Police bomb disposal teams need a remotely driven tracked robot with an arm and a gripper, so that nobody has to walk up to a suspect package.
It will work in streets, trains and buildings, and we plan to buy 100 a year.

1. Width at most 520 mm over everything that sticks out, for train aisles. Length without the arm at most 1.2 m.
2. Mass at most 65 kg with batteries. Two people carry it.
3. Drive at 2 km/h on the flat, climb 30° ramps and mount 100 mm kerbs.
4. Lift 4 kg at 1.2 m beyond its own front, and 8 kg at 0.5 m beyond it, on ground that slopes up to 4°. A load must stay where it is when the power fails.
5. Reach a luggage rack 1.8 m above the floor.
6. Grip flat things, pipes and boxes up to 130 mm thick with at least 130 N. It must also unscrew a cap without stopping to wind back.
7. Show the operator the way ahead, the gripper at work, and an overview in which he can look around.
8. Run on 24 V, for which the teams have chargers. Two hours on one charge, one of them driving.
9. Work with the teams' 2.4 GHz consoles, and over a cable when radio must stay silent.
10. Carry 5 m of 3 mm lead that can be paid out at the package.
11. Stand rain, dust and road dirt. It needs an emergency stop on the body. No firing circuit is wanted.
12. One technician must be able to change a worn track or the batteries without opening the electronics.

The maker is a sheet-metal and machine shop. It has no moulds or casting tools for this job, and it can cut plain spur gears only.

# The design

**What decides the size**

Two needs pull against each other. An aisle wants a narrow robot that two people can carry; 4 kg held far ahead wants a long, heavy one. I settle the running gear first, then see how far the arm may reach before the robot tips.

At the 65 kg limit, a 30° ramp takes 65 x 9.81 x 0.5 = 319 N, and rolling drag adds about 55 N. Each track gets 15 N m at a driving wheel of 57.3 mm pitch radius, so both pull 2 x 15 / 0.0573 = 524 N.

For kerbs I compare swinging front arms with a fixed raised front wheel. The arms need two more drives and add width. A front wheel 122 mm above the road wheels gives a sloping run whose upper end is 130 mm off the floor, so a 100 mm edge meets belt that climbs. I take the fixed wedge.

The belt is a bought 50 mm steel-corded timing belt with cleats, 2,000 mm long. It works at up to 2,400 N; peak drive pulls 25 / 0.0573 = 436 N. Wheels run between two 5 mm plates of 6061, laser-cut, with the bearing seats finished in one set-up. Acetal discs guide the belt.

A straight motor of the same stages, 217 mm long, would fill the 244 mm hull almost from wall to wall, twice. A right-angle gear motor lies along each side instead, and an 05B chain from 18 to 27 teeth takes its torque forward. On the smaller sprocket, of 23 mm radius, the peak of 17.5 N m makes 760 N, against a breaking load of 4.4 kN. The motor's 160 rpm becomes 107 at the wheel, and 360 mm of belt a turn gives 2.3 km/h.

**Reaching out without falling over**

A fixed beam with full reach would stick out 300 mm further whenever the robot drives. I use a 380 mm lower arm and an upper arm with a 300 mm telescope. Stretched out, the grip is 1.76 m ahead of the turret's axis, or 1.43 m beyond the tracks.

There, 4 kg makes 63 N m about the first road wheel. The arm, at an estimated 11.5 kg, adds about 87. That decides the batteries. Two lead blocks of 4.2 kg at the tail give back 8.4 x 9.81 x 0.617 = 51 N m. A lithium pack of some 2.5 kg would lose 36 of these, and I would have to carry ballast. Lead it is.

Tipping still limits the reach, not the drives. The controller must hold the claw within distances that depend on slew and load, from the joints' position sensors and a tilt sensor. Ahead, that is 1,000 mm from the turret's axis for 8 kg and 1,700 mm for 4 kg. Straight to the side it is only 620 and 880 mm. I accept this; the aisle leaves only 25 mm more on each side. But none of these sensors weighs a package, and 8 kg taken for 4 would tip the robot at 1,700 mm. Before release the arm must get a load sensor, which alone frees the longer reach, and stops the lift if a package gripped out there proves heavier than 4 kg. The model doesn't have it, and without it the need for 4 kg at 1.2 m is missed. I would measure at the shoulder actuator's rear pin, where 4 kg at full reach adds about 1.6 kN. Still to be worked out are a 12 mm measuring pin that bears the actuator's 5 kN, its error from friction and from the arm's pose, and its wires through the turret's plugs.

**What each joint must hold**

- *Shoulder.* At full reach it needs about 159 N m. The elbow's gearbox gives 140 and is out. A 5 kN self-locking linear actuator works two 65 mm cranks of 7075. Its lever is 35 mm at one end of travel and 41 mm at the other, where the full reach lies: 204 N m.
- *Elbow.* A 40:1 worm gearbox hangs in the notched end of the 45 mm square beam, its motor inside the beam: 8 N m x 40 x 0.45 = 144 N m, rated 140, peak 175. With 4 kg stretched out level it needs about 125. With 8 kg, the lower arm laid back and the beam level, it needs about 161. That is peak duty, so short lifts only, and just 8% below the peak; with 8 kg the controller must yet be made to keep the lower arm upright, which saves 28 N m. The wheel's teeth are in doubt: 4.0 kN on one of them, 18 mm wide, bends it with about 290 MPa, and 4 kg at full reach still with some 220; CuSn12 yields near 150. Load sharing must be worked out, or the wheel enlarged.
- *Turret and wrist.* They share a smaller 48:1 box, rated 40 N m. The wrist needs about 30 with 8 kg. The turret turns on a bought crossed roller bearing, which takes the tipping moment off the gearbox.
- *Telescope.* A Tr12x3 screw pushes 400 N; lifting 8 kg straight up takes about 140.

A worm's lead angle near 5° does not hold for certain, so turret, elbow and wrist motors have spring brakes. The telescope's screw is no surer, and with the beam raised a package could sink, so its motor has a brake too. The 140 N of a raised load turn the screw back with at most 140 x 0.003 / 6.28 = 0.07 N m; the brake holds 0.3. The worms are turned from 42CrMo4, hardened and polished. Their throated bronze wheels are bought, as the shop cuts plain spur gears only. Housings are milled from 6061.

**A claw that turns for ever**

Unscrewing a cap means endless roll. A jaw motor beyond the roll joint would need a slip ring. I leave both motors in the hand: one turns a hollow spindle, the other turns an M8 screw through it. No wire crosses the joint; the jaw motor simply turns along.

The screw's bronze nut rocks two fingers, laser-cut from wear steel, and parallel links keep the jaws square. The nut pulls 3,100 N, half on each finger at 15.5 mm. At 143 mm that leaves 168 N, of which I count 150 after friction. A V across each jaw seats pipes.

**Eyes, power and wires**

Four cameras: one on the turret looks ahead, one at the beam's front end and one on the hand watch the claw, and a zoom camera on a mast pans 170° each way. A friction-held reel at the beam's end takes the lead.

The hull is a folded 5052 tub, 3 mm thick, under a gasketed deck and lid. The batteries have their own vented box, since they give off gas. Current passes a 50 A fuse and a main switch; both track motors draw 38 A at peak. The stop button drops the relays for drives and brakes, while cameras and radio stay alive.

Two trunk cables follow the lower arm outside and unplug at both ends. At the very ends of travel they bend tighter than cable makers give for millions of cycles. Far fewer are due here, but that stays open until the maker agrees to the bend for our number, or the loops are lengthened.

A short tail with rollers props the robot when it rears up. With half the weight on it, 150 N on each 16 mm bar bends the section at the locking pin with about 35 MPa. The wall of the battery box behind it is loaded harder and must be tested.

**Putting it together**

Track motors go in from inside the hull, sleeves and jack shafts from outside. Each track frame is built on the bench and screwed on. The belt slides on over the closed frame, so a new one needs only the outer discs and guides off and the rear wheel slackened. Deck with turret, lower arm and the bench-built upper arm follow. Battery lid, rack and mast lift off as one after a knob, two plugs and four screws.

**Check against the needs**

1. Width 470 mm over the handle posts, with the handles hanging, length 1,066 mm with the tail down: met.
2. Mass: 54 kg is my design figure, but a tally by groups comes nearer 60. Both are under 65; to be weighed. Two people lift about 30 kg each by the side handles; the balance is to be tried. The reach limits rest on the heavier tally and must be reset before release if the robot comes out lighter or its arm heavier; that may cost the 160 mm of reach to spare, and beyond them ballast at the tail.
3. Speed 2.3 km/h: met. Ramp and kerb: pull is there, grip to be tested. Above about 12° of pitch on level ground the tail's rollers touch and roll along.
4. 4 kg at 1.2 m: not met without the load sensor, which frees 1.36 m beyond the tracks instead of 0.66 m. Standing firm with 4 kg at 1.36 m and with 8 kg at 0.66 m, each with an estimated 5° of slope in reserve at 60 kg: to be tested, as is the elbow's duty with either load, once its wheel's teeth are settled. The last 60 mm of reach are for level ground. Holding: by brakes or self-locking drives, but not yet shown for all; the telescope's screw, at 5.2°, has a brake for 0.3 N m against 0.07. Without friction the elbow's brake must hold 161 / 40 = 4.0 N m and the wrist's 30 / 48 = 0.6, at the gear motor's shaft; both have still to be specified, as have the turret's and the roll's.
5. Height 244 + 379 + 1,113 + 339 = 2,075 mm to the tips: met. To work on the rack the claw must point up by about 20°.
6. Opening 0 to 150 mm, endless roll: met. Grip 150 N: to be tested.
7. Views: met by radio. Over the cable the operator gets one picture at a time; the buyer must say whether that is enough.
8. 24 V: met; whether the teams' chargers suit sealed lead and the 5 A charge fuse is still to be asked. Of 336 Wh, about 250 are usable at this rate; an hour of driving at about 90 W and two hours of electronics at about 40 W take 170. To be tested.
9. Radio and tether: provided; to be tested with the consoles.
10. The reel holds about 5.6 m of 3 mm lead: met.
11. Stop button fitted, no firing circuit: met. Sealing: to be tested.
12. Belt and batteries are reached without opening the hull: met.

design.py (build123d, millimetres) builds the pieces and their assembly, and ends with product, the parts list, where each made piece names the folder of its shop programs. Part 1 of 5:

FILE: design.py
"""Tracked bomb disposal robot. x runs toward the tail, the left side lies at -y."""
import math
from contextlib import contextmanager
from dataclasses import dataclass

from build123d import *


# ---- Fits: a k5 journal over its bearing's bore, a dowel over its reamed hole, a driving square over its hub, play on raw box section
K5, DOWEL_FIT, SQUARE_FIT, TUBE_PLAY = 0.01, 0.02, 0.04, 0.4

# ---- Tracks and wheels. Widths count from the middle of a track.
TRACK_Y, TRACK_W = 187, 50
WHEEL_Z, ROAD_X, REAR_X, FRONT = 57, (-290, -60, 170), 398, (-410, 179)  # the belt's cords run 2000 round these
TRACK_TEETH, TOOTH_H, BACK_T, CLEAT_H, CLEAT_EVERY, CORD = 200, 2.5, 4.2, 6, 5, 0.9
IDLER_R = WHEEL_Z - CLEAT_H - BACK_T  # at the root of the teeth
PULLEY_R, PULLEY_TEETH, ROLLER_W = 56.4, 36, 11
PLATE_GAP, PLATE_T, PLATE_DROP = 21, 5, 4  # the edge lies this far under the track's teeth
PLATE_OUT = PLATE_GAP + PLATE_T
DISC_AT, DISC_T, DISC_PILOT, DISC_SCREW_R = 27, 6, 1.5, 14
HUB_D, HUB_COLLAR, REAR_COLLAR, END_FLOAT = 44, 6, 2, 0.4
WHEEL_BEARING = (40, 52, 7)  # 6808
POSTS, LOCATING_POSTS, SPIGOT_D = [(-300, 196), (-207, 188), (72, 76), (265, 75)], [(-150, 80), (61, 118)], 9
SHOE_HOLES, RAIL_POSTS = [(-27, 13), (27, 13)], [(10, 152), (250, 113)]  # all but the first rail post are on the inner plate only
SLIDE_GAP, SHOE_L, SHOE_H, TRACK_RAIL_X, TRACK_RAIL_H, TRACK_RAIL_W = 0.3, 128, 24, (-345, 280), 13, 12
POST_D = 14
FORK_X, FORK_SCREWS, FORK_FIX, JACK_Z, FORK_TRAVEL = (297, 342), [(304, 59), (319, 90)], (331, 56), 75, 8
HATCH, HATCH_L, HATCH_H = (-236, 149), 194, 62
HATCH_SCREWS = [(HATCH[0] + x, HATCH[1] + z) for x in (-82, 0, 82) for z in (-24, 24)]
GUIDES = [(-326, 206, -9), (342, 101, -9), (326, 47, 180)]  # x, z, lean; clear of the rear disc over the fork's whole travel
GUIDE_T, GUIDE_SCREWS = 6, [(-6, 0), (6, 0)]
HANDLE, HANDLE_W, HANDLE_H, HANDLE_D, HANDLE_R, HANDLE_END, HANDLE_OFF = (-5, 145), 108, 40, 10, 16, 5, 12.5
HANDLE_POST, HANDLE_SLOT = (20, 22), 10.3
CHAIN_P, CHAIN_LINKS, SPROCKET_TEETH, SPROCKET_T = 8, 76, (18, 27, 23), 2.5  # ISO 606 05B-1; motor, wheel and rider
TRACK_MOTOR, TRACK_MOTOR_D, TRACK_MOTOR_PCD, TRACK_MOTOR_PILOT = (-219, 100), 52, 52, (32, 5)
TRACK_STACK, TRACK_LEADS, TRACK_QUILL, MOTOR_PAD_X = (26, 65, 108, 26, 18), 190, (24, 32), -45  # bevel head from its axis, planetary stages, motor, brake, encoder
JACK_D, JACK_KEY, JACK_BEARING, JACK_END, SPROCKET_HUB = 14, (5, 16), (15, 32, 9), 20, (26, 14)  # the shaft from motor to sprocket, in a 6002
SLEEVE_D, SLEEVE_L, SLEEVE_FLANGE, SLEEVE_LIP = 40, 56, (62, 6), (28, 2)
RIDER, RIDER_SLOT, RIDER_BEARING, CHAIN_ROLLER_D = (-278, 147), (-7, 8), (16, 40, 18), 5  # the chain's tensioner
OIL_PLUG = (-206, 92)

# ---- Hull and battery box
SHEET, FLOOR_Z = 3, 62
HULL_X, HULL_Y, HULL_TOP = (-270, 235), 125, 129
FRAME_T, FRAME_W, SPLIT_X, DECK_T = 6, 20, 57, 6
FOAM_T, FOAM_GAP, DECK_SPACER_D = 3, 2, 9  # deck and lid seat on spacers, and squeeze their gasket by a third
DECK_Z = HULL_TOP + FRAME_T + FOAM_GAP
DECK_TOP, LID_TOP = DECK_Z + DECK_T, DECK_Z + SHEET
RIM_Y = HULL_Y - 12
DECK_SCREWS = [(x, s * RIM_Y) for x in (-258, -180, -100, -25, 48) for s in (-1, 1)] + [(-258, 0), (48, 0)]
LID_SCREWS = [(x, s * RIM_Y) for x in (66, 145, 223) for s in (-1, 1)] + [(x, y) for x in (66, 223) for y in (-RIM_Y / 2, 0, RIM_Y / 2)]
CROSS_X, CROSS_W, CROSS_T, CROSS_SCREW_X, CROSS_SCREW_Y = (-150, 28, 263), 25, 12, 6.5, 85
BOX_X, BOX_Y, BOX_TOP = (235, 416), 106, 196.5
BOX_BOLTS = [(y, z) for y in (-80, 80) for z in (84, 112)]
BOX_PORT, TAIL_PORT = (0, 108), (0, 148)  # cable ways
COVER_T, COVER_H, COVER_TOP, COVER_PLAY, LIP_Z, LIP_W = 2, 30, 202, 0.5, 173, 4
COVER_X, COVER_Y = (BOX_X[0] - COVER_PLAY - COVER_T, BOX_X[1] + COVER_PLAY + COVER_T), BOX_Y + COVER_PLAY + COVER_T
BATTERY, BATTERY_X, BATTERY_Y, TERMINAL, PAD_T, BAR_X = (151, 98, 95), 326.5, 50, (60, 28), 5, (246, 406)
BAR_LEG, STRIP_T, STRAP_T, FUSE_L, FUSE_STUDS, SWITCH_STUD_R = 110, 15, 0.8, 40, (-18, -48), 19
GAS_OUTLET, AIR_INLET, BREATHER_D = (264, 181), (75, 98), 20  # over the batteries in the right wall, and behind them in the rear wall
OUTLET_NOTCH = (30, 194)  # in the lid's skirt: width and top
BOX_CLIP = (339, 134)
MAIN_SWITCH, STOP_BUTTON = (268, 55), (200, 80)
SWITCH_SCREWS, SWITCH_H, SWITCH_STUD_Z, SWITCH_KNOB_Z = [(-6, -5), (6, -5)], 19, 8, 32  # the switch stands on a battery bar
EYE, EYE_SCREWS = (426, 153), (-24, -38)
LID_SOCKETS = {"power": (135, -91, 180, "Power"), "signal": (135, -62, 180, "M16"), "mast": (190, -90, -40, "Mast")}  # x, y, way of the plug, kind
TURRET_SOCKETS, RADIO_GLAND = {"actuator": (118, 90, 180, "Actuator"), "turret camera": (118, 62, 180, "Camera")}, (176, -58)
RADIO, RADIO_SIZE, RADIO_LEG = (128, 0), (80, 80, 40), 50
RADIO_FEET = [(x, y) for x in (-30, 30) for y in (-30, 30)]
BOARD_LEG, BOARD_T = 8, 1.6
BOARD_Z = FLOOR_Z + SHEET + BOARD_LEG
BOARDS = {"Track board": (-35, -13, 90, 110), "Control board": (82, 0, 100, 200), "Power board": (175, 20, 78, 150)}  # x, y, length, width
BATTERY_PADS, BATTERY_PAD_D = [(-3.5, -40), (10.5, -40)], 4.8  # the battery leads are soldered in

# ---- Rack, mast camera and tail
RACK_X, RACK_Y, RACK_TOP, RACK_D = (299, 395), COVER_Y + 8, 412, 12
FOOT_Z, FOOT_H, FOOT_BOSS = COVER_TOP - COVER_H, 28, 11
FOOT_SCREW_Z = FOOT_Z + FOOT_H / 2
RAIL_Y, RAIL_T, AERIAL_X, AERIAL_L = (-45, 75), 8, 368, 422
TOOL_CLEAT, TOOL_CLEAT_L = (366, 432), 56
MAST, MAST_Z, MAST_D, MAST_FLAT, MAST_SEAM = (265, -RACK_Y), (284, 420), 51, 24.5, 300
MAST_SCREW_Z, BUFFER_Z, PAN_SEAT, MAST_BORE = (346, 362), 402, 376, 39
CLAMP_Z, CLAMP_GAP = (338, 398), 1
TILT_RANGE, TILT_STOP_R = (-45, 90), 16
PAN_PCD, PAN_OUT_PCD, YOKE_Z, YOKE_T = 32, 26, 440, 12
TILT_Z, YOKE_R, YOKE_IN, YOKE_OUT, CRADLE_Y = 557, 26, 28.5, 57.5, 27
YOKE_SCREWS = [(x, z) for x in (-21.5, 21.5) for z in (466, 520, 560)]
TILT_COVER_SCREWS = [(-8, 529), (8, 529)]
ZOOM_X, ZOOM_SCREWS, LAMP_X = -28, (-57, -44), -14
TILT_SCREWS = [(x, TILT_Z + z) for x in (-9, 9) for z in (-25, 8)]
TAIL, TAIL_L, TAIL_DROOP, TAIL_Y, TAIL_POST_Y = (482, 82), 97, 18, 28, 15
TAIL_AXLE_D, TAIL_BAR_D = 24, 16
TAIL_PIN_R, TAIL_PIN_D, TAIL_PIN_HOLE, TAIL_PIN_GRIP, TAIL_LUG_R = 24, 8, 8.2, 73, 10  # a detent pin locks both bars to a lug of the post
TAIL_SOCKETS, TAIL_SCREWS = [(444, 112), (444, 80)], [(y, z) for y in (-9.5, 9.5) for z in (84, 164)]  # the lower screws pull on the box's wall near its floor
TETHER_SCREW = (444, 137)  # takes the eye of the tether's strain relief


# ---- Worm gearboxes: the wheel turns about y, the motor lies at -x
@dataclass
class Gearbox:
    module: float
    worm_d: float
    teeth: int
    wheel_w: float
    worm_half: float  # half the length of the full thread
    neck: float  # the worm's far end, which passes the wheel's throat
    worm_bearing: tuple
    out_bearing: tuple
    pocket: float
    screw_r: float
    r: float
    face: float  # from the middle to the faces for motor plate and worm cap
    names: str  # housing, cover, worm, wheel, worm bearing at the cap and at the motor, shim, output bearing
    motor_bearing: tuple
    motor_shaft: tuple  # diameter and length
    bore_l: float  # of the worm's seat for that shaft
    key: tuple  # width and length of that shaft's DIN 6885 key
    motor_shim: float = 0  # keeps a larger bearing's inner ring off the motor plate

    def __post_init__(self):
        self.end = self.face - self.motor_shim  # of the worm
        self.a, self.lead = (self.worm_d + self.module * self.teeth) / 2, math.pi * self.module
        self.angle = math.degrees(math.atan(self.module / self.worm_d))
        self.shoulder = self.wheel_w / 2 + SPACER_T + 0.05


SPACER_T, WORM_SHIM, KEY_RELIEF, WORM_BACKLASH, BACKLASH = 1.2, 0.5, 4, 0.08, 0.15
SMALL = Gearbox(module=1.5, worm_d=18, teeth=48, wheel_w=14, worm_half=11, neck=14, worm_bearing=(12, 28, 8), out_bearing=(25, 37, 7), pocket=78, screw_r=43, r=47, face=44,
                names="Gear housing, Gear cover, Worm, Worm wheel, Worm bearing, Worm bearing, Worm shim, Joint bearing", motor_bearing=(12, 28, 8), motor_shaft=(8, 25), bore_l=20, key=(2, 16))  # turret and wrist
LARGE = Gearbox(module=2, worm_d=22, teeth=40, wheel_w=18, worm_half=14, neck=16.5, worm_bearing=(12, 32, 10), out_bearing=(25, 47, 12), pocket=88, screw_r=48.5, r=53, face=48,
                names="Elbow housing, Elbow cover, Elbow worm, Elbow wheel, Elbow worm bearing, Elbow motor bearing, Elbow worm shim, Elbow bearing", motor_bearing=(17, 35, 10), motor_shaft=(10, 28), bore_l=25, key=(3, 20), motor_shim=WORM_SHIM)
WORM_A, OUT_BEARING, SEAL = SMALL.a, SMALL.out_bearing, (25, 32, 4)
CASE_Y, ELBOW_HUB_D, ELBOW_HUB_Y, ELBOW_LIP = 19.3, 55, 24.5, 41
CASE_TOP_SCREWS = [(x, y) for x in (-28, 30) for y in (-14, 14)]
CASE_FEET, CASE_COVER_SCREWS = (22.5, 157.5, 247.5, 292.5), (0, 180, 225, 270, 315)
WHEEL_SQUARE, WHEEL_LAND, SQUARE, SQUARE_R, TURRET_SQUARE_L = 26, 34, 19, 4, 16.5
MOUNT_T, CAP_T, MOUNT_SCREW, MOUNT_EDGE_Z, M36_PCD, M28_PCD = 6, 5, (14, 15.5), 9, 28, 21
MOTOR_L = {"Turret": 104, "Elbow": 110, "Wrist": 86, "Boom": 84, "Roll": 64, "Jaw": 64}
ROLL_BRAKE, BOOM_BRAKE, ELBOW_BRAKE = (20, 12), (20, 12), (22, 44)  # behind the motor; the elbow's with its encoder

# ---- Turret and lower arm
TURRET_X, SLEW, SLEW_PCD = -140, (35, 95, 15), (45, 83)
BASE_Z, BASE_T, BASE_X, CHEEK_Y, CHEEK_T = DECK_TOP + SLEW[2] + 1.5, 12, (-176, -84), 35, 6
BASE_SCREW_X, BASE_DOWEL_X, CHEEK_BOLT = (-168, -112, -92), (-157, -102), (-81, 242)
BASE_DOWEL_D, DOWEL_SLOT_L = 6, 7  # the front dowel places a cheek, and the rear one, in a slot, only levels it
DOWEL_HOLE, DOWEL_SLOT = [(x, BASE_Z + BASE_T / 2) for x in BASE_DOWEL_X]
SHOULDER, SHOULDER_ANGLE, LOWER_L = (-225, 244), 30, 380
LOWER_TUBE, LOWER_X, LINK_T = (50, 30, 3), (32, 322), 8
PLUG_X, PLUG_PITCH = (72, 286), 50
CRANK_R, CRANK_ANGLE, RAM_PIN, PIN_D, RAM_PIN_D = 65, -160, (62, 248), 20, 12
CHEEK_TAIL_Z = 218  # clears the cleats at any slew
CRANK = (CRANK_R * math.cos(math.radians(CRANK_ANGLE)), CRANK_R * math.sin(math.radians(CRANK_ANGLE)))
DRIVE_CAMERA, CAMERA_SCREWS = (-188, 240), (-10, 10)
CLEAT_X, CLEAT_Y, CLEAT_D, TRUNK_CLIP, CLIPS = 182, -12, 12, (-102, 178), {"Trunk clip": 15, "Lead clip": 6, "Aerial clip": 4, "Wire clip": 3.2}
TRUNKS, CLEAT_SQUEEZE = {"power": (7.5, -4.5), "signal": (7, 4.5)}, 0.3  # each cable's diameter, and where its groove lies in the cleat

# ---- Upper arm: x along it toward the tail, z square to it
ELBOW_ANGLE, ELBOW = 13.5, (5, WORM_A - LARGE.a)
BEAM, BEAM_END = (45, 45, 3), -472
BEAM_Y, BEAM_IN = BEAM[0] / 2, BEAM[0] / 2 - BEAM[2]
JUNCTION_X, JUNCTION_Z, JUNCTION_OUT, JUNCTION_PORT = (-174, -122), (10, 76), 62, -163
GASKET_T, GASKET_GAP = 1.5, 1.2
JUNCTION_RIM, JUNCTION_DEPTH, PORT_RING = JUNCTION_OUT - COVER_T - GASKET_GAP, 33, (15, 1.5)
JUNCTION_SOCKETS, JUNCTION_SCREWS, JUNCTION_LID_SCREWS = [(-45, 57), (-45, 29)], [(-168, 29.5), (-168, 60.5)], [(-140, 14), (-140, 72)]
SADDLE_X, SADDLE_T, SADDLE_TOP, SADDLE_SCREW_Z, OUTRIGGER = (-330, -184), 18, 146, (33, 57), (-42, 82)
SADDLE_SCREWS = [(x, z) for x in SADDLE_X for z in SADDLE_SCREW_Z]
BEAM_PORTS, PORT_D, BOOT = {"camera": (-300, -1), "telescope": (-268, 1)}, 11, (30, 10)  # x, side
LEAD_Z, LEAD_SOCKET_X, BEAM_CLIP_X, CLIP_LEG = 34, -438, -375, 20  # the wrist lead's fixed end
STAY_SCREW_X, STAY_END, STAY_Z, STAY_BLOCK_T, STAY_TIES = (-699, -671), -350, 130, 20, (-480, -362)  # its moving end
HEAD_SCREWS = [(-460, 35), (-460, 55)]
REEL, REEL_D, ARM_CAMERA = (-531, 8), 110, (-528, 56)
BOOM_Z, OUTER_TUBE, OUTER_X, INNER_TUBE, INNER_X, STROKE = 118, (35, 35, 2), (-630, 45), (25, 25, 2), (-730, -40), 300
BUSH_L, BUSH_LIP, BUSH_SCREWS = 58, 5, [(x, BOOM_Z + z) for x in (-622, -581) for z in (-6.5, 6.5)]
SLIDER_L, SLIDER_SCREW_X, LEAD, LEAD_L = 26, -52, 3, 385
NUT_SCREW_X, SLIDER_Y = INNER_X[1] + SLIDER_L - 11, OUTER_TUBE[0] / 2 - OUTER_TUBE[2] - TUBE_PLAY / 2
SPUR_M, BOOM_GEAR_W, ROLL_GEAR_W = 1, 6, (9, 8)
BOOM_TEETH, BOOM_CASE_L, BOOM_SCREW_X, BOOM_MOTOR_X = 35, 31, 37, -135
TIE_L, TIE_RODS, PLUG_FACE = 194, [(BOOM_TEETH + k, BOOM_Z + k) for k in (-12.3, 12.3)], BOOM_MOTOR_X - 3
BOOM_LID_SCREWS = [(y, BOOM_Z + z) for y in (-18, 53) for z in (-18, 18)]
WRIST, WRIST_Y, WRIST_END = (-808, 114), -43, -634
WRIST_BOLTS, WRIST_SCREWS = (-715, -655), [(x, WRIST[1] + WORM_A + z) for x in (-728, -690) for z in (-14, 14)]
WRIST_SOCKET_X, HAND_PORT, SENSOR_PCD, NUT_BAR_T = -660, (-668, 150), 30, 4

# ---- Hand and claw: u forward from the pitch axis, w up from the roll axis
PITCH_ANGLE, ROLL_ANGLE, ROLL_DROP = 8, -18, 33
HAND_Y, HAND_W, HAND_END, HAND_PLATE, HAND_NOSE = 19.5, (-28, 56), 84, 89, 124
ROLL_TEETH, ROLL_GEAR_U, PINION_BORE = (20, 40), 93, (5.05, 6.05)
PINION_BEARING, PINION_U = (10, 19, 5), (86.5, 109)  # 6800
ROLL_A = sum(ROLL_TEETH) / 2
HAND_BOLTS = [(y, w) for y in (-11, 11) for w in (-23.5, 51.5)]
HAND_LID_SCREWS = [(-62, 51.5), (-62, -23.5), (-20, -23.5), (13, 51)]
HAND_HUB, HAND_BOSS, HAND_SQUARE_L, HAND_CAMERA = 7.5, 3.5, 10.8, (108, 33)
HAND_ENTRY, HAND_ENTRY_D = 10, 10  # the wires' grommet, behind the pitch axis in a slot of the lid
PIVOT, KNUCKLE, TIP, LINK_OFF, NUT_PIN = (153, 26), (12, 40), (143, 33), 12, 10.5
FINGER_T, CLAW_Y, CLAW_T, JAW_Y, JAW_FACE, JAW_L, JAW_PAD = 6, 9.5, 4, 13, 22.1, 43, 2
JAW_V, JAW_V_HALF, JAW_V_DEPTH = 25, 10, 4  # a V across each jaw seats a pipe between two pads
THREAD_U, TONGUE_U, NUT_HALF, NUT_TRAVEL, RELEASE = 137, 140.5, 8, (-3.8, 4.7), -900
THRUST_U, THRUST_BEARING, BACK_WASHER = 120, (8, 16, 5), (6.2, 15, 3)
NOSE_U = PIVOT[0] + NUT_HALF + NUT_TRAVEL[1]
CLAW_SCREWS = [(135, -13), (135, 13), (NOSE_U + 5, -8), (NOSE_U + 5, 8)]
STICK_D, STICK_L, STICK_U, TAPE_W, TAPE_AT = 38, 200, PIVOT[0] + TIP[0] + JAW_V, 19, (28, 75)
ROW = STICK_D * math.sqrt(3) / 2
STICKS = [(0, -0.5), (0, 0.5), (-ROW, 0), (STICK_D, -0.5), (STICK_D, 0.5), (STICK_D, 1.5), *[(STICK_D + ROW, k) for k in (-1, 0, 1, 2)]]

# ---- Cable plugs: thread, pins, reach. Neighbours differ in their pins, so none fits the wrong socket
PLUGS = {"M12 plug": (12, 17, 48), "Lead angled plug": (12, 17, 34), "M12 angled plug": (12, 8, 34), "M12 radio angled plug": (12, 12, 34), "Camera angled plug": (12, 8, 34), "Actuator angled plug": (12, 5, 34),
         "M16 plug": (16, 19, 92), "M16 angled plug": (16, 19, 48), "Power plug": (16, 14, 92), "Power angled plug": (16, 14, 48), "Mast angled plug": (16, 12, 48)}

# ---- Standard threads: ISO 261 pitches, ISO 273 clearance holes, ISO 4762 heads and keys
PITCH = {3: 0.5, 4: 0.7, 5: 0.8, 6: 1, 8: 1.25}
CLEAR = {3: 3.4, 4: 4.5, 5: 5.5, 6: 6.6, 8: 9}
HEAD = {3: 5.5, 4: 7, 5: 8.5, 6: 10, 8: 13}
KEY = {3: 2.5, 4: 3, 5: 4, 6: 5, 8: 6}
SMALL_KEY = {3: 2, 4: 2.5, 5: 3, 6: 4, 8: 5}
X, Y, Z = Vector(1, 0, 0), Vector(0, 1, 0), Vector(0, 0, 1)
CUT = Mode.SUBTRACT
UP = (Align.CENTER, Align.CENTER, Align.MIN)


# ======== Features that many pieces share
def at(point, way=Z, x=None):
    """A place whose z points along way."""
    return Location(Plane(Vector(point), x or (Y if abs(way.X) > 0.9 else X), way))


def side(y):
    """A sketch plane with x and z as drawn from the left; it extrudes toward -y."""
    return Plane.XZ.offset(-y)


def ring(r, angles):
    return [(r * math.cos(math.radians(a)), r * math.sin(math.radians(a))) for a in angles]


def bolt_circle(d, count, start=45):
    return ring(d / 2, [start + 360 * k / count for k in range(count)])


def on_x(x, points):
    return [(x, y, z) for y, z in points]


def on_y(y, points):
    return [(x, y, z) for x, z in points]


def on_z(z, points, about=(0, 0)):
    return [(about[0] + x, about[1] + y, z) for x, y in points]


def rods(points, way, d, length, mode=Mode.ADD):
    with Locations(*[at(p, way) for p in points]):
        Cylinder(d / 2, length, align=UP, mode=mode)


def holes(points, way, d, depth, mouth=0):
    """Holes from points along way; mouth is the diameter of a 90 degree countersink or lead-in."""
    rods(points, way, d, depth, CUT)
    if mouth:
        with Locations(*[at(p, way) for p in points]):
            Cone(mouth / 2, d / 2, (mouth - d) / 2, align=UP, mode=CUT)


def sunk(points, way, m, depth):
    """Holes for ISO 10642 countersunk screws."""
    holes(points, way, CLEAR[m], depth, 2.24 * m)


def nut_holes(points, way, m, depth):
    """Holes for countersunk blind rivet nuts."""
    holes(points, way, m + 2, depth, m + 4)


def seat(point, way, d, depth):
    """An H7 bore with its lead-in."""
    holes([point], way, d, depth, d + 1)


def block(xs, ys, zs, mode=Mode.ADD):
    with Locations((sum(xs) / 2, sum(ys) / 2, sum(zs) / 2)):
        Box(*(abs(b - a) for a, b in (xs, ys, zs)), mode=mode)


def circles(points, d, mode=CUT):
    with Locations(*points):
        Circle(d / 2, mode=mode)


def panel(xs, ys, r, mode=Mode.ADD):
    with Locations((sum(xs) / 2, sum(ys) / 2)):
        RectangleRounded(abs(xs[1] - xs[0]), abs(ys[1] - ys[0]), r, mode=mode)


def both(v):
    return -v, v


def outline(*corners, mode=Mode.ADD):
    """A polygon through (x, y) or (x, y, corner radius)."""
    face = Face(Wire.make_polygon([c[:2] for c in corners]))
    for x, y, *r in corners:
        if r:
            face = face.fillet_2d(r[0], [face.vertices().sort_by_distance((x, y, 0))[0]])
    add(face if face.normal_at().Z > 0 else -face, mode=mode)


def band(*wheels):
    """Arcs and straights of a taut band round wheels (x, y, r), anticlockwise; one with a negative r presses on its back."""
    pairs = list(zip(wheels, wheels[1:] + wheels[:1]))
    leave = [math.atan2(b[1] - a[1], b[0] - a[0]) - math.acos((a[2] - b[2]) / math.dist(a[:2], b[:2])) for a, b in pairs]
    rim = lambda w, t: (w[0] + w[2] * math.cos(t), w[1] + w[2] * math.sin(t))
    edges = []
    for k, (a, b) in enumerate(pairs):
        middle = leave[k - 1] + (leave[k] - leave[k - 1]) % math.copysign(math.tau, a[2]) / 2
        edges += [Edge.make_three_point_arc(rim(a, leave[k - 1]), rim(a, middle), rim(a, leave[k])), Edge.make_line(rim(a, leave[k]), rim(b, leave[k]))]
    return edges


def wrap(*wheels, mode=Mode.ADD):
    add(Face(Wire(band(*wheels))), mode=mode)


def stations(edges, pitches, count, start=0):
    """count places along a band whose edges hold so many pitches each: x along it, y inward."""
    found = []
    for n in range(count):
        s, k = (n + start) * sum(pitches) / count, 0
        while s > pitches[k]:
            s, k = s - pitches[k], k + 1
        found.append(Location(Plane(edges[k] @ (s / pitches[k]), edges[k] % (s / pitches[k]), Z)))
    return found


def turned(*corners, mode=Mode.ADD):
    """Revolves about z a profile of (diameter, z) or (diameter, z, chamfer)."""
    spots, points = [Vector(c[0] / 2, 0, c[1]) for c in corners], []
    for k, c in enumerate(corners):
        near = (spots[k - 1], spots[(k + 1) % len(spots)])
        points += [spots[k] + (n - spots[k]).normalized() * c[2] for n in near] if len(c) > 2 else [spots[k]]
    revolve(Face(Wire.make_polygon(points)), Axis.Z, mode=mode)


def sleeve(bore, d, length, edge=0.3):
    turned((bore, 0, edge), (d, 0, edge), (d, length, edge), (bore, length, edge))


def pin(d, length, edge=0.5, start=0):
    turned((0, start), (d, start, edge), (d, start + length, edge), (0, start + length))


def tap_ends(length, m, depth, start=0):
    holes([(0, 0, start)], Z, m, depth)
    holes([(0, 0, start + length)], -Z, m, depth)


def hexagon(across, z0, z1, mode=Mode.ADD):
    extrude(Face(Wire.make_polygon(on_z(z0, bolt_circle(across * 2 / math.sqrt(3), 6, 30)))), z1 - z0, Z, mode=mode)


def tube(size, xs, y=0, z=0):
    """A length of extruded box section along x."""
    w, h, wall = size
    with BuildSketch(Plane.YZ.offset(xs[0])) as section:
        with Locations((y, z)):
            RectangleRounded(w, h, wall)
            Rectangle(w - 2 * wall, h - 2 * wall, mode=CUT)
    extrude(section.sketch, xs[1] - xs[0])


def spigot(size, xs, y=0, z=0):
    """What fits into that box section, with play."""
    w, h, wall = size
    with BuildSketch(Plane.YZ.offset(xs[0])) as section:
        with Locations((y, z)):
            RectangleRounded(w - 2 * wall - TUBE_PLAY, h - 2 * wall - TUBE_PLAY, 1.5)
    extrude(section.sketch, xs[1] - xs[0])


def tray(xs, half, height, t):
    """A floor on z = 0 with four walls bent up at an inside radius of t, relieved at the corners."""
    bend, middle, length = 2 * t, sum(xs) / 2, xs[1] - xs[0]
    for plane, across, along in ((Plane.YZ.offset(middle), 2 * half, length), (Plane((middle, 0, 0), X, -Y), length, 2 * half)):
        a = across / 2
        with BuildSketch(plane) as channel:
            outline((-a, height), (-a, 0, bend), (a, 0, bend), (a, height), (a - t, height), (a - t, t, t), (t - a, t, t), (t - a, height))
        extrude(channel.sketch, along / 2 - bend - t / 2, both=True)
        with BuildSketch(plane) as walls:
            with Locations(*[(x, (height + bend + t / 2) / 2) for x in both(a - t / 2)]):
                Rectangle(t, height - bend - t / 2)
        extrude(walls.sketch, along / 2 - t - 0.3, both=True)


def make_corner_weld(height, t):
    """The filler metal that shuts a tray's corner, dressed flush; the tray lies toward +x and +y."""
    relief = 2.5 * t
    with BuildPart() as hollow:
        block((t, 5 * t), (t, 5 * t), (t, height))
        fillet([e for e in hollow.edges().group_by(Axis.Z)[0] if min(e.center().X, e.center().Y) < 2 * t], t)
    with BuildPart() as rounded:
        block((0, relief), (0, relief), (0, height))
        fillet(rounded.edges().filter_by(Axis.Z).sort_by_distance((0, 0, 0))[0], t)
    with BuildPart() as p:
        block((0, relief), (0, relief), (0, relief))
        fillet([e for e in p.edges().group_by(Axis.Z)[0] if min(e.center().X, e.center().Y) < t], 2 * t)
        block((0, t + 0.3), (0, t + 0.3), (relief, height))
        add(rounded.part, mode=Mode.INTERSECT)
        add(hollow.part, mode=CUT)
    return p.part


def teeth(module, count, backlash=BACKLASH, shift=0, tip=None):
    """A 20 degree involute gear with a tooth on +x; shift: how far the hob stands off, in mm."""
    r, flank = module * count / 2, math.radians(20)
    base, root, tip = r * math.cos(flank), r - 1.25 * module + shift, tip or r + module
    involute = lambda q: math.tan(math.acos(base / q)) - math.acos(base / q)
    half = lambda q: (math.pi * module / 2 + 2 * shift * math.tan(flank) - backlash) / (2 * r) + involute(r) - involute(max(q, base))
    low, edges = base if base > root + 0.1 else root, []
    middle = min(r + shift, (low + tip) / 2) if low == root else r
    for k in range(count):
        spot = lambda q, s, n=k: (q * math.cos(n * math.tau / count + s * half(q)), q * math.sin(n * math.tau / count + s * half(q)))
        for s in (-1, 1):
            edges.append(Edge.make_three_point_arc(spot(low, s), spot(middle, s), spot(tip, s)))
            if low > root:
                edges.append(Edge.make_line(spot(root, s), spot(low, s)))
        edges.append(Edge.make_three_point_arc(spot(tip, -1), spot(tip, 0), spot(tip, 1)))
        edges.append(Edge.make_line(spot(root, 1), spot(root, -1, k + 1)))
    return Face(Wire(edges))


def keyway(bore, width, zs):
    """A DIN 6885 keyway on +x in a hub."""
    block((0, keyway_top(bore, width)), both(width / 2), zs, CUT)


def keyway_top(bore, width):
    return bore / 2 + {2: 1, 3: 1.4, 4: 1.8, 5: 2.3, 6: 2.8}[width]


def key_floor(shaft, width):
    return shaft / 2 - {4: 2.5, 5: 3, 6: 3.5}[width]


def keyseat(shaft, width, length, z=0):
    """A DIN 6885 keyseat on +x in a shaft."""
    with BuildSketch(Plane((key_floor(shaft, width), 0, z), Z, X)) as slot:
        SlotOverall(length, width)
    extrude(slot.sketch, width, mode=CUT)


def square_hole(plane, depth):
    with BuildSketch(plane) as hole:
        RectangleRounded(SQUARE, SQUARE, SQUARE_R)
    extrude(hole.sketch, depth, mode=CUT)


# ======== Tracks. Plates are drawn flat: x as on the robot, y for its height
def track_wheels(grow):
    return (*FRONT, PULLEY_R + grow), (ROAD_X[0], WHEEL_Z, IDLER_R + grow), (REAR_X, WHEEL_Z, IDLER_R + grow)


def bearing_of(point, centre):
    return math.degrees(math.atan2(point.Y - centre[1], point.X - centre[0]))


def drive_angle():
    """Where the drive wheel's key stands: in line with a gap of the sprocket and a groove of the pulleys."""
    return bearing_of(chain_pins()[0], FRONT) - 4 * 360 / SPROCKET_TEETH[1]


def track_stations():
    cord = band(*track_wheels(CORD))
    start = (drive_angle() - bearing_of(cord[0] @ 0, FRONT)) * PULLEY_TEETH / 360 % 1
    return [s * Pos(0, CORD) for s in stations(cord, [e.length for e in cord], TRACK_TEETH, start)]


def make_track():
    with BuildPart() as p:
        with BuildSketch():
            wrap(*track_wheels(BACK_T))
            wrap(*track_wheels(0), mode=CUT)
            with Locations(*track_stations()):
                outline((-2.7, -0.5), (2.7, -0.5), (1.5, TOOTH_H), (-1.5, TOOTH_H))
            with Locations(*track_stations()[::CLEAT_EVERY]):
                outline((-8, 1 - BACK_T), (-5, -BACK_T - CLEAT_H), (5, -BACK_T - CLEAT_H), (8, 1 - BACK_T))
        extrude(amount=TRACK_W / 2, both=True)
    return p.part


def guide_screws():
    return [tuple((Pos(x, z) * Rot(0, 0, lean) * Pos(*s)).position)[:2] for x, z, lean in GUIDES for s in GUIDE_SCREWS]


def plate_seats(points, d):
    """H7 bores with a lead-in at each face."""
    holes(points, Z, d, PLATE_T, d + 0.6)
    holes(on_z(PLATE_T, points), -Z, d, PLATE_T, d + 0.6)


def side_plate():
    with BuildSketch() as plate:
        wrap(*track_wheels(-TOOTH_H - PLATE_DROP))
        for a, b in zip(ROAD_X, (*ROAD_X[1:], REAR_X)):
            outline((a + 22, 8), (b - 22, 8), (b - 42, 35, 10), ((a + b) / 2, 43, 450), (a + 42, 35, 10), mode=CUT)
        circles(POSTS, CLEAR[6])
        with Locations((REAR_X, WHEEL_Z)):
            SlotCenterToCenter(FORK_TRAVEL, HUB_D + 2, mode=CUT)
        with Locations(*FORK_SCREWS):
            SlotCenterToCenter(FORK_TRAVEL, CLEAR[6], mode=CUT)
        panel((273, 294), (62, 99), 2.5, CUT)  # window for the jack screw
    extrude(plate.sketch, PLATE_T)
    plate_seats([FRONT, *[(x, WHEEL_Z) for x in ROAD_X]], WHEEL_BEARING[1])
    holes(LOCATING_POSTS, Z, SPIGOT_D, PLATE_T)


def make_outer_plate():
    with BuildPart() as p:
        side_plate()
        with BuildSketch():
            with Locations(HATCH):
                RectangleRounded(HATCH_L - 40, HATCH_H - 28, 10)
        extrude(amount=PLATE_T, mode=CUT)
        holes(HATCH_SCREWS + guide_screws(), Z, 4, PLATE_T)
        holes([OIL_PLUG], Z, 8, PLATE_T)
        holes(RAIL_POSTS[:1], Z, CLEAR[6], PLATE_T)
        holes(handle_posts(), Z, 10.2, PLATE_T)
    return p.part


def cross_screws():
    return [(x + dx, FLOOR_Z - CROSS_T / 2) for x in CROSS_X for dx in both(CROSS_SCREW_X)]


def make_inner_plate():
    with BuildPart() as p:
        side_plate()
        with BuildSketch():
            wrap(*[(RIDER[0], RIDER[1] + z, CLEAR[8] / 2) for z in RIDER_SLOT])
        extrude(amount=PLATE_T, mode=CUT)
        holes(cross_screws() + shoe_posts() + RAIL_POSTS, Z, CLEAR[6], PLATE_T)
        plate_seats([TRACK_MOTOR], SLEEVE_D)
    return p.part


def make_plate_post():
    with BuildPart() as p:
        pin(POST_D, 2 * PLATE_GAP, start=-PLATE_GAP)
        tap_ends(2 * PLATE_GAP, 6, 16, -PLATE_GAP)
    return p.part


def make_locating_post():  # its spigots keep the bearing seats of both plates in line
    end = PLATE_OUT - 0.5
    with BuildPart() as p:
        half = [(POST_D, PLATE_GAP, 0.3), (SPIGOT_D - 0.04, PLATE_GAP), (SPIGOT_D - 0.04, end, 0.5), (0, end)]
        turned(*half, *[(c[0], -c[1], *c[2:]) for c in reversed(half)])
        tap_ends(2 * end, 6, 18, -end)
    return p.part


def shoe_place():
    run = band(*track_wheels(-TOOTH_H - SLIDE_GAP))[1]
    return Location(Plane(run @ 0.52, run % 0.5, Z))


def shoe_posts():
    return [tuple((shoe_place() * Pos(*p)).position)[:2] for p in SHOE_HOLES]


def make_ramp_shoe():  # backs the climbing run, so that a kerb can't press it onto the plates
    a = SHOE_L / 2
    with BuildPart() as p:
        with BuildSketch():
            outline((-a, 0, 1.5), (a, 0, 1.5), (a - 14, 7, 10), (a - 24, SHOE_H, 4), (24 - a, SHOE_H, 4), (14 - a, 7, 10))
            circles(SHOE_HOLES, POST_D + 0.1)
        extrude(amount=PLATE_GAP - 0.2, both=True)
    return p.part


def rail_posts():
    return POSTS[:2] + RAIL_POSTS


def make_track_rail():  # carries the top run
    top = TOOTH_H + SLIDE_GAP
    with BuildPart() as p:
        with BuildSketch():
            run = band(*track_wheels(-top - TRACK_RAIL_H / 2))[-1]
            ends = [run @ ((x - (run @ 0).X) / ((run @ 1).X - (run @ 0).X)) for x in TRACK_RAIL_X]
            wrap(*[(q.X, q.Y, TRACK_RAIL_H / 2) for q in ends])
            circles(rail_posts(), POST_D + 8, Mode.ADD)
            circles(rail_posts(), POST_D + 0.3)
        extrude(amount=TRACK_RAIL_W / 2, both=True)
    return p.part


def make_rail_spacer():
    with BuildPart() as p:
        sleeve(POST_D + 0.2, 19, PLATE_GAP - TRACK_RAIL_W / 2 - 0.2)
    return p.part


def make_rider_post():
    bore, _, width = RIDER_BEARING
    shoulder, end = PLATE_GAP - width / 2, PLATE_GAP + width / 2 - 0.5
    with BuildPart() as p:
        turned((0, 0), (24, 0, 0.5), (24, shoulder, 0.5), (bore - 0.04, shoulder), (bore - 0.04, end, 0.8), (0, end))
        holes([(0, 0)], Z, 8, end)
    return p.part


def make_fork_cheek():
    with BuildPart() as p:
        with BuildSketch():
            wrap((FORK_X[0] + 4, 98, 4), (FORK_X[0] + 4, 49, 4), (REAR_X, WHEEL_Z, 35))
            outline((FORK_X[0], 45), (FORK_X[0], 10), (REAR_X - 20, 10), (REAR_X - 42, 45, 8), mode=CUT)
            circles(FORK_SCREWS, CLEAR[6])
            circles([FORK_FIX], 5 + DOWEL_FIT)
        extrude(amount=PLATE_T)
        plate_seats([(REAR_X, WHEEL_Z)], WHEEL_BEARING[1])
    return p.part


def make_fork_block():
    half = PLATE_GAP - PLATE_T
    with BuildPart() as p:
        with BuildSketch():
            panel(FORK_X, (47, 101), 4)
            circles(FORK_SCREWS, 6)
            circles([FORK_FIX], 5 - DOWEL_FIT)
        extrude(amount=half, both=True)
        holes([(FORK_X[0], JACK_Z, 0)], X, 8, 30)
    return p.part


def make_hatch():
    with BuildPart() as p:
        with BuildSketch():
            a, b = HATCH_L / 2, HATCH_H / 2
            with Locations(HATCH):
                outline((6 - a, -b, 6), (a - 6, -b, 6), (a + 3, 0, 70), (a - 6, b, 6), (6 - a, b, 6), (-a - 3, 0, 70))
            circles(HATCH_SCREWS, CLEAR[4])
        extrude(amount=SHEET)
    return p.part


def make_track_guide():
    with BuildPart() as p:
        with BuildSketch():
            outline((-13, -7, 3), (13, -7, 3), (13, 42, 9), (-13, 42, 9))
            circles(GUIDE_SCREWS, CLEAR[4])
        extrude(amount=GUIDE_T)
    return p.part


def handle_posts():
    return [(HANDLE[0] + x, HANDLE[1]) for x in both(HANDLE_W / 2)]


def make_handle():
    a = HANDLE_W / 2
    with BuildPart() as p:
        with BuildLine() as path:
            FilletPolyline((-a, HANDLE_END), (-a, -HANDLE_H), (a, -HANDLE_H), (a, HANDLE_END), radius=HANDLE_R)
        with BuildSketch(Plane((-a, HANDLE_END, 0), X, -Y)):
            Circle(HANDLE_D / 2)
        sweep(path=path.line)
        holes([(-HANDLE_W, 0, 0)], X, 4.2, 2 * HANDLE_W)
    return p.part


def make_handle_post():
    """A clevis: the bridge over its slot stops the lifted handle level, clear of the track."""
    (d, height), half = HANDLE_POST, HANDLE_SLOT / 2
    with BuildPart() as p:
        turned((0, -4.5), (9.9, -4.5, 0.5), (9.9, 0), (d, 0, 0.3), (d, height, 1.5), (0, height))
        for y, top in ((half, height + 5), (d, HANDLE_OFF + 4.5)):
            with BuildSketch(side(y)):
                panel(both(half), (HANDLE_OFF - 7.5, top), 2.6)
            extrude(amount=2 * d, mode=CUT)
        holes([(0, 0, -4.5)], Z, 6, 10)
        holes([(-d, 0, HANDLE_OFF)], X, 4 - DOWEL_FIT, 2 * d)
    return p.part


def hub(face, collar):
    """A live axle: journals k5 in 6808 bearings, whose snap rings float between the plates; a disc screwed to each end."""
    end, journal, shoulder = DISC_AT + DISC_PILOT, WHEEL_BEARING[0] + K5, face - WHEEL_BEARING[2] - END_FLOAT / 2
    half = [(HUB_D + 4, collar), (HUB_D, collar)] * bool(collar) + [(HUB_D, shoulder, 0.5), (journal, shoulder), (journal, end, 0.5), (18, end, 0.5)]
    turned(*half, *[(c[0], -c[1], *c[2:]) for c in reversed(half)])
    for s in (-1, 1):
        holes([(0, y, s * end) for y in both(DISC_SCREW_R)], -s * Z, 5, 12)


def make_road_hub():
    with BuildPart() as p:
        hub(PLATE_OUT, HUB_COLLAR)
    return p.part


def make_rear_hub():
    with BuildPart() as p:
        hub(PLATE_GAP, REAR_COLLAR)
    return p.part


def make_drive_hub():
    with BuildPart() as p:
        hub(PLATE_OUT, 0)
        keyseat(HUB_D, 6, 32)
    return p.part


def make_roller():  # pressed onto a knurl of the hub, which is left out
    with BuildPart() as p:
        sleeve(HUB_D - 0.1, 2 * (IDLER_R - TOOTH_H), ROLLER_W, 0.8)
    return p.part


def make_drive_pulley():
    boss, width = HUB_COLLAR - SPROCKET_T / 2, HUB_COLLAR - SPROCKET_T / 2 + ROLLER_W
    with BuildPart() as p:
        with BuildSketch(Plane.XY.offset(boss)):
            Circle(PULLEY_R)
            circles(bolt_circle(2 * PULLEY_R, PULLEY_TEETH, 0), 6.6)
            circles(bolt_circle(80, 8, 22.5), 18)
        extrude(amount=ROLLER_W)
        Cylinder(28, boss, align=UP)
        seat((0, 0, 0), Z, HUB_D - 0.08, width)
        keyway(HUB_D, 6, (0, width))
    return p.part


def sprocket_r(count):
    return CHAIN_P / 2 / math.sin(math.pi / count)


def sprocket(count):
    r = sprocket_r(count)
    with BuildSketch() as plate:
        Circle(r + 2)
        with PolarLocations(r, count):
            wrap((0, 0, 2.6), (3, 0, 3.9), mode=CUT)
    extrude(plate.sketch, SPROCKET_T / 2, both=True)


def make_wheel_sprocket():
    with BuildPart() as p:
        sprocket(SPROCKET_TEETH[1])
        Cylinder(HUB_D / 2 + 0.05, SPROCKET_T, mode=CUT)
        keyway(HUB_D, 6, both(SPROCKET_T))
    return p.part


def make_motor_sprocket():
    d, length = SPROCKET_HUB
    with BuildPart() as p:
        sprocket(SPROCKET_TEETH[0])
        Cylinder(d / 2, length, align=UP)
        seat((0, 0, length), -Z, JACK_D, JACK_END)
        keyway(JACK_D, JACK_KEY[0], (-SPROCKET_T, length))
        holes([(0, d / 2, length / 2)], -Y, 4, d / 2)
    return p.part


def disc(d, count):
    turned((0, DISC_PILOT), (WHEEL_BEARING[0] + 0.2, DISC_PILOT), (WHEEL_BEARING[0] + 0.2, 0), (d, 0, 1.5), (d, DISC_T, 1.5), (0, DISC_T))
    holes(on_z(DISC_T, bolt_circle(d - 25, count, 0)), -Z, 9, DISC_T, 12)
    holes([(0, y, DISC_T) for y in both(DISC_SCREW_R)], -Z, CLEAR[5], DISC_T)


def make_road_disc():
    with BuildPart() as p:
        disc(104, 12)
    return p.part


def make_front_disc():
    with BuildPart() as p:
        disc(126, 14)
    return p.part


def make_motor_sleeve():
    """Bridges hull and inner plate. One bore centres the motor's pilot and holds the bearing beside the sprocket"""
    bore, tube_d, (flange, flange_t), (mouth, lip) = JACK_BEARING[1], SLEEVE_D - 0.06, SLEEVE_FLANGE, SLEEVE_LIP
    with BuildPart() as p:
        turned((bore, 0, 0.5), (flange, 0, 0.5), (flange, flange_t, 0.5), (tube_d, flange_t), (tube_d, SLEEVE_L, 1), (mouth, SLEEVE_L), (mouth, SLEEVE_L - lip), (bore, SLEEVE_L - lip))
        holes(bolt_circle(TRACK_MOTOR_PCD, 4), Z, CLEAR[5], flange_t)
    return p.part


def jack_steps():
    """From the hull's side: the jack shaft's shoulders for the motor, the bearing and the sprocket."""
    return TRACK_MOTOR_PILOT[1] - SHEET + END_FLOAT, SLEEVE_L - SLEEVE_LIP[1] - JACK_BEARING[2], TRACK_Y - HULL_Y - SPROCKET_T / 2


def jack_keys():
    inner, _, outer = jack_steps()
    return inner - JACK_END / 2, outer + JACK_END / 2


def make_jack_shaft():
    (inner, middle, outer), journal = jack_steps(), JACK_BEARING[0] + K5
    with BuildPart() as p:
        turned((0, inner - JACK_END), (JACK_D - 0.02, inner - JACK_END, 0.5), (JACK_D - 0.02, inner), (18, inner, 0.3), (18, middle, 0.3), (journal, middle), (journal, outer),
               (JACK_D - 0.02, outer), (JACK_D - 0.02, outer + JACK_END, 0.5), (0, outer + JACK_END))
        for z in jack_keys():
            keyseat(JACK_D, *JACK_KEY, z)
    return p.part


def make_motor_pad():  # carries the track motor's tail
    with BuildPart() as p:
        with BuildSketch():
            RectangleRounded(40, 24, 3)
        extrude(amount=12)
    return p.part


# ======== Hull
def board_holes(name):
    length, width = BOARDS[name][2:]
    return [(x, y) for x in both(length / 2 - 5) for y in (*both(width / 2 - 5), *[0] * (width > 120))]


def board_legs():
    return [p[:2] for name, place in BOARDS.items() for p in on_z(0, board_holes(name), place)]

def make_hull_tub():
    with BuildPart() as p:
        tray(HULL_X, HULL_Y, HULL_TOP - FLOOR_Z, SHEET)
        holes([(x, y) for x in CROSS_X[:2] for y in both(CROSS_SCREW_Y)], Z, CLEAR[6], SHEET)
        holes(board_legs(), Z, 5.4, SHEET)
        x, z = TRACK_MOTOR[0], TRACK_MOTOR[1] - FLOOR_Z
        holes([(x, -HULL_Y, z)], Y, TRACK_MOTOR_PILOT[0] + 2, 2 * HULL_Y)
        holes([(x + a, -HULL_Y, z + b) for a, b in bolt_circle(TRACK_MOTOR_PCD, 4)], Y, CLEAR[6], 2 * HULL_Y)  # wide, so that the sleeve finds the inner plate's bore
        box_joint(-X)
    return p.part


def make_cross_member():
    half = TRACK_Y - PLATE_OUT
    with BuildPart() as p:
        Box(CROSS_W, 2 * half, CROSS_T)
        holes([(0, y, CROSS_T / 2) for y in both(CROSS_SCREW_Y)], -Z, 6, CROSS_T)
        for s in (-1, 1):
            holes([(x, s * half, 0) for x in both(CROSS_SCREW_X)], -s * Y, 6, 20)
    return p.part


def box_joint(way):
    holes([(BOX_X[0], y, z - FLOOR_Z) for y, z in BOX_BOLTS], way, CLEAR[6], SHEET)
    holes([(BOX_X[0], BOX_PORT[0], BOX_PORT[1] - FLOOR_Z)], way, 20, SHEET)


def frame(screw_hole, thickness):
    with BuildSketch() as rim:
        panel(HULL_X, both(HULL_Y), 3)
        for xs in ((HULL_X[0] + FRAME_W, SPLIT_X - 17), (SPLIT_X + 17, HULL_X[1] - FRAME_W)):
            panel(xs, both(HULL_Y - FRAME_W), 6, CUT)
        circles(DECK_SCREWS + LID_SCREWS, screw_hole)
    extrude(rim.sketch, thickness)


def make_deck_frame():
    with BuildPart() as p:
        frame(5, FRAME_T)
    return p.part


def make_deck_gasket():  # closed-cell EPDM sponge
    with BuildPart() as p:
        frame(DECK_SPACER_D, FOAM_T)
    return p.part


def deck_case_screws():
    return [(TURRET_X - x, z) for x, z in ring(SMALL.screw_r, CASE_FEET)]


def make_deck():
    with BuildPart() as p:
        with BuildSketch():
            panel((HULL_X[0], SPLIT_X - 0.5), both(HULL_Y), 3)
            circles(DECK_SCREWS, CLEAR[5])
            circles([(TURRET_X, 0)], 70)
        extrude(amount=DECK_T)
        holes(on_z(0, bolt_circle(SLEW_PCD[1], 8), (TURRET_X, 0)), Z, 4, DECK_T)
        sunk(on_z(DECK_T, deck_case_screws()), -Z, 4, DECK_T)
    return p.part


def make_hull_lid():
    with BuildPart() as p:
        with BuildSketch():
            panel((SPLIT_X + 0.5, HULL_X[1] - 3), both(HULL_Y), 3)
            circles(LID_SCREWS, CLEAR[5])
            circles([RADIO_GLAND, *[s[:2] for s in TURRET_SOCKETS.values()]], 12.3)
            circles([STOP_BUTTON, *[s[:2] for s in LID_SOCKETS.values()]], 16.3)
            circles(on_z(0, RADIO_FEET, RADIO), CLEAR[4])
        extrude(amount=SHEET)
    return p.part


def box_nuts():
    return [(x, FOOT_SCREW_Z) for x in RACK_X] + [(EYE[0] + x, EYE[1]) for x in EYE_SCREWS]


def make_battery_box():
    with BuildPart() as p:
        tray(BOX_X, BOX_Y, BOX_TOP - FLOOR_Z, SHEET)
        box_joint(X)
        holes([(CROSS_X[2], y) for y in both(CROSS_SCREW_Y)], Z, CLEAR[6], SHEET)
        holes(battery_posts(), Z, CLEAR[4], SHEET)
        holes([(GAS_OUTLET[0], BOX_Y, GAS_OUTLET[1] - FLOOR_Z)], -Y, BREATHER_D + 0.3, SHEET)
        holes([(BOX_X[1], AIR_INLET[0], AIR_INLET[1] - FLOOR_Z)], -X, BREATHER_D + 0.3, SHEET)
        holes([(BOX_CLIP[0], -BOX_Y, BOX_CLIP[1] - FLOOR_Z)], Y, 4, 2 * BOX_Y)
        holes([(x, -BOX_Y, z - FLOOR_Z) for x, z in box_nuts()], Y, 6.4, 2 * BOX_Y)
        holes([(BOX_X[1], y, z - FLOOR_Z) for y, z in TAIL_SCREWS], -X, CLEAR[6], SHEET)
        holes([(BOX_X[1], TAIL_PORT[0], TAIL_PORT[1] - FLOOR_Z)], -X, 14, SHEET)
    return p.part


def make_battery_lid():
    """Drawn on its back."""
    with BuildPart() as p:
        tray(COVER_X, COVER_Y, COVER_H, COVER_T)
        holes([(x, -COVER_Y, COVER_TOP - FOOT_SCREW_Z) for x in RACK_X], Y, FOOT_BOSS + 0.5, 2 * COVER_Y)
        holes([(MAIN_SWITCH[0], -MAIN_SWITCH[1])], Z, 14, COVER_T)
        with BuildSketch(side(COVER_T - COVER_Y)):
            panel([GAS_OUTLET[0] + x for x in both(OUTLET_NOTCH[0] / 2)], (COVER_TOP - OUTLET_NOTCH[1], 2 * COVER_H), 5)
        extrude(amount=COVER_T, mode=CUT)
    return p.part


def make_lid_lip():  # a rib round the lid's rear edge
    with BuildPart() as p:
        with BuildSketch():
            panel((RACK_X[1] + 12, COVER_X[1] + LIP_W), both(COVER_Y + LIP_W), 3)
            panel(COVER_X, both(COVER_Y), COVER_T, CUT)
        extrude(amount=SHEET)
    return p.part


def make_lid_gasket():
    with BuildPart() as p:
        with BuildSketch():
            panel(BOX_X, both(BOX_Y), 3)
            panel((BOX_X[0] + 8, BOX_X[1] - 8), both(BOX_Y - 8), 3, CUT)
        extrude(amount=5)
    return p.part


def make_battery_pad():
    with BuildPart() as p:
        with BuildSketch():
            with Locations((BATTERY_X, 0)):
                RectangleRounded(BATTERY[0], 2 * BATTERY_Y + BATTERY[1], 3)
            circles([(CROSS_X[2], y) for y in both(CROSS_SCREW_Y)], 12)
        extrude(amount=PAD_T)
    return p.part


def battery_posts():
    return [(x, y) for x in BAR_X for y in both(BATTERY_Y)]


def make_battery_frame():
    with BuildPart() as p:
        with BuildSketch():
            panel((BOX_X[0] + SHEET + 0.2, BOX_X[1] - SHEET - 0.2), both(BOX_Y - SHEET - 0.2), 3)
            with Locations((BATTERY_X, 0)):
                RectangleRounded(BATTERY[0], 2 * BATTERY_Y + BATTERY[1], 2, mode=CUT)
            with Locations(*[(sum(BAR_X) / 2, y) for y in both(BATTERY_Y)]):
                SlotCenterToCenter(BAR_X[1] - BAR_X[0], 8.2, mode=CUT)
        extrude(amount=2 * PAD_T)
    return p.part


def make_battery_bar():
    with BuildPart() as p:
        with BuildSketch():
            panel((BAR_X[0] - 6, BAR_X[1] + 6), both(12), 3)
            circles([(x, 0) for x in BAR_X], CLEAR[4])
        extrude(amount=SHEET)
        sunk(on_z(0, SWITCH_SCREWS, (MAIN_SWITCH[0], MAIN_SWITCH[1] - BATTERY_Y)), Z, 4, SHEET)
    return p.part


def make_battery_strip():  # squeezed by a third
    with BuildPart() as p:
        with BuildSketch():
            RectangleRounded(140, 22, 3)
        extrude(amount=STRIP_T)
    return p.part


def board(name, wire_holes=()):
    with BuildPart() as p:
        with BuildSketch():
            RectangleRounded(*BOARDS[name][2:], 2)
            circles(board_holes(name), 3.2)
            if wire_holes:
                circles(wire_holes, BATTERY_PAD_D)
        extrude(amount=BOARD_T)
    return p.part


def make_track_board():
    return board("Track board")


def make_control_board():
    return board("Control board")


def make_power_board():
    return board("Power board", BATTERY_PADS)


def make_lifting_eye():
    with BuildPart() as p:
        with BuildSketch():
            Circle(15)
            panel((EYE_SCREWS[1] - 8, 0), both(8), 4)
            Circle(9.5, mode=CUT)
            circles([(x, 0) for x in EYE_SCREWS], CLEAR[5])
        extrude(amount=4)
    return p.part


# ======== Tail
def make_tail_post():
    lug = on_z(0, ring(TAIL_PIN_R, [-TAIL_DROOP]), TAIL)[0][:2]
    with BuildPart() as p:
        with BuildSketch(side(0)):
            outline((BOX_X[1], FLOOR_Z), (lug[0] + TAIL_LUG_R, FLOOR_Z, TAIL_LUG_R), (lug[0] + TAIL_LUG_R, TAIL[1], TAIL_LUG_R), (TAIL[0] + 5, TAIL[1] + 14, 12), (464, TAIL[1] + 14, 6), (464, 172, 6), (BOX_X[1], 172))
            circles([TAIL], 8.2)
            circles([lug], TAIL_PIN_HOLE)
        extrude(amount=TAIL_POST_Y, both=True)
        with BuildSketch(Plane.YZ.offset(BOX_X[1])):  # room for the sockets' wires
            panel((-9, 12), (96, 124), 6)
            panel(both(4.2), (68, 110), 4.1)  # between the lower screws
        extrude(amount=38, mode=CUT)
        with BuildSketch(Plane.YZ.offset(BOX_X[1])):
            panel(both(3.5), (110, TAIL_PORT[1] + 6), 3.4)
        extrude(amount=16, mode=CUT)
        holes(on_y(-TAIL_POST_Y, TAIL_SOCKETS), Y, 16, 12)
        holes(on_y(-TAIL_POST_Y, [TETHER_SCREW]), Y, 5, 12)
        holes(on_x(BOX_X[1], TAIL_SCREWS), X, 6, 17)
    return p.part


def make_tail_knuckle():
    half = TAIL_Y - TAIL_POST_Y - 1
    with BuildPart() as p:
        turned((8.2, -half, 0.3), (28, -half, 1.5), (28, half, 1.5), (8.2, half, 0.3))
        holes([(14, 0, 0)], -X, TAIL_BAR_D, 8.5)
    return p.part


def make_tail_bar():
    with BuildPart() as p:
        pin(TAIL_BAR_D + 0.06, TAIL_L - 5.5 - 3.5, 0.8, 5.5)
        holes([(TAIL_BAR_D, 0, TAIL_PIN_R)], -X, TAIL_PIN_HOLE, 2 * TAIL_BAR_D)
    return p.part


def make_tail_axle():
    with BuildPart() as p:
        pin(TAIL_AXLE_D, 80, 1.5, -40)
        holes([(TAIL_AXLE_D / 2, 0, z) for z in both(TAIL_Y)], -X, TAIL_BAR_D, 8.5)
        tap_ends(80, 5, 13, -40)
    return p.part


def make_tail_roller():
    with BuildPart() as p:
        turned((6.2, 0, 0.3), (30, 0, 2), (30, 9.6, 2), (6.2, 9.6, 0.3))
    return p.part


# ======== Rack and mast camera
def make_rack_foot():
    with BuildPart() as p:
        with BuildSketch():
            RectangleRounded(22, 2 * (RACK_Y - COVER_Y), 2)
            Circle(RACK_D / 2 + 0.05, mode=CUT)
        extrude(amount=FOOT_H / 2, both=True)
        rods([(0, RACK_Y - COVER_Y, 0)], Y, FOOT_BOSS, COVER_Y - BOX_Y)  # passes the lid and bears on the box
        holes([(0, -10, 0)], Y, CLEAR[5], 22)
    return p.part


def rack_post():
    pin(RACK_D, RACK_TOP - FOOT_Z)
    holes([(0, 0, RACK_TOP - FOOT_Z)], -Z, 5, 13)
    holes([(0, -RACK_D, FOOT_H / 2)], Y, CLEAR[5], 2 * RACK_D)


def make_rack_post():
    with BuildPart() as p:
        rack_post()
    return p.part


def make_mast_post():
    with BuildPart() as p:
        rack_post()
        holes([(-RACK_D, 0, z - FOOT_Z) for z in MAST_SCREW_Z], X, CLEAR[5], 2 * RACK_D)
    return p.part


def make_rack_bar():
    with BuildPart() as p:
        Box(RACK_D, 2 * RACK_Y + 16, 10, align=UP)
        sunk([(0, y, 10) for y in (*both(RACK_Y), *RAIL_Y)], -Z, 5, 10)
    return p.part


def rail(end):
    with BuildSketch() as bar:
        panel((RACK_X[0] - 8, end), both(13), 3)
        circles([(x, 0) for x in RACK_X], 5)
    extrude(bar.sketch, RAIL_T)


def make_tool_rail():
    with BuildPart() as p:
        rail(RACK_X[1] + 55)
        holes([(TOOL_CLEAT[0], 0)], Z, CLEAR[5], RAIL_T)
    return p.part


def make_tool_cleat():
    a, (x, top) = TOOL_CLEAT_L / 2, TOOL_CLEAT
    with BuildPart() as p:
        with BuildSketch():
            half = [(10, RACK_TOP), (10, top - 8, 3), (a, top - 8, 2), (a, top, 3)]
            with Locations((x, 0)):
                outline(*half, *[(-c[0], *c[1:]) for c in reversed(half)])
        extrude(amount=6, both=True)
        holes([(x, RACK_TOP, 0)], Y, 5, 12)
    return p.part


def make_aerial_rail():
    with BuildPart() as p:
        rail(RACK_X[1] + 8)
        holes([(AERIAL_X, 0)], Z, 12.3, RAIL_T)
    return p.part


def clamp_half(length, r):
    """One jaw of the split clamp; its screws squeeze the post between both."""
    post = RACK_X[0] - MAST[0]
    split, back = post + math.copysign(CLAMP_GAP / 2, length), post + length
    with BuildSketch(Plane.XY.offset(CLAMP_Z[0])) as jaw:
        outline((split, -11), (back, -11, r), (back, 11, r), (split, 11))
        circles([(post, 0)], RACK_D)
    extrude(jaw.sketch, CLAMP_Z[1] - CLAMP_Z[0])
    holes([(0, 0, z) for z in MAST_SCREW_Z], X, CLEAR[5], 2 * post)


def make_mast_clamp():
    """Mast pieces stand about the pan axis, at their height above the floor."""
    with BuildPart() as p:
        clamp_half(MAST[0] + MAST_FLAT - RACK_X[0], 1)
    return p.part


def make_clamp_cap():
    with BuildPart() as p:
        clamp_half(19, 5)
        holes([(RACK_X[0] - MAST[0] + 10, 0, z) for z in MAST_SCREW_Z], X, 10, 9)
    return p.part
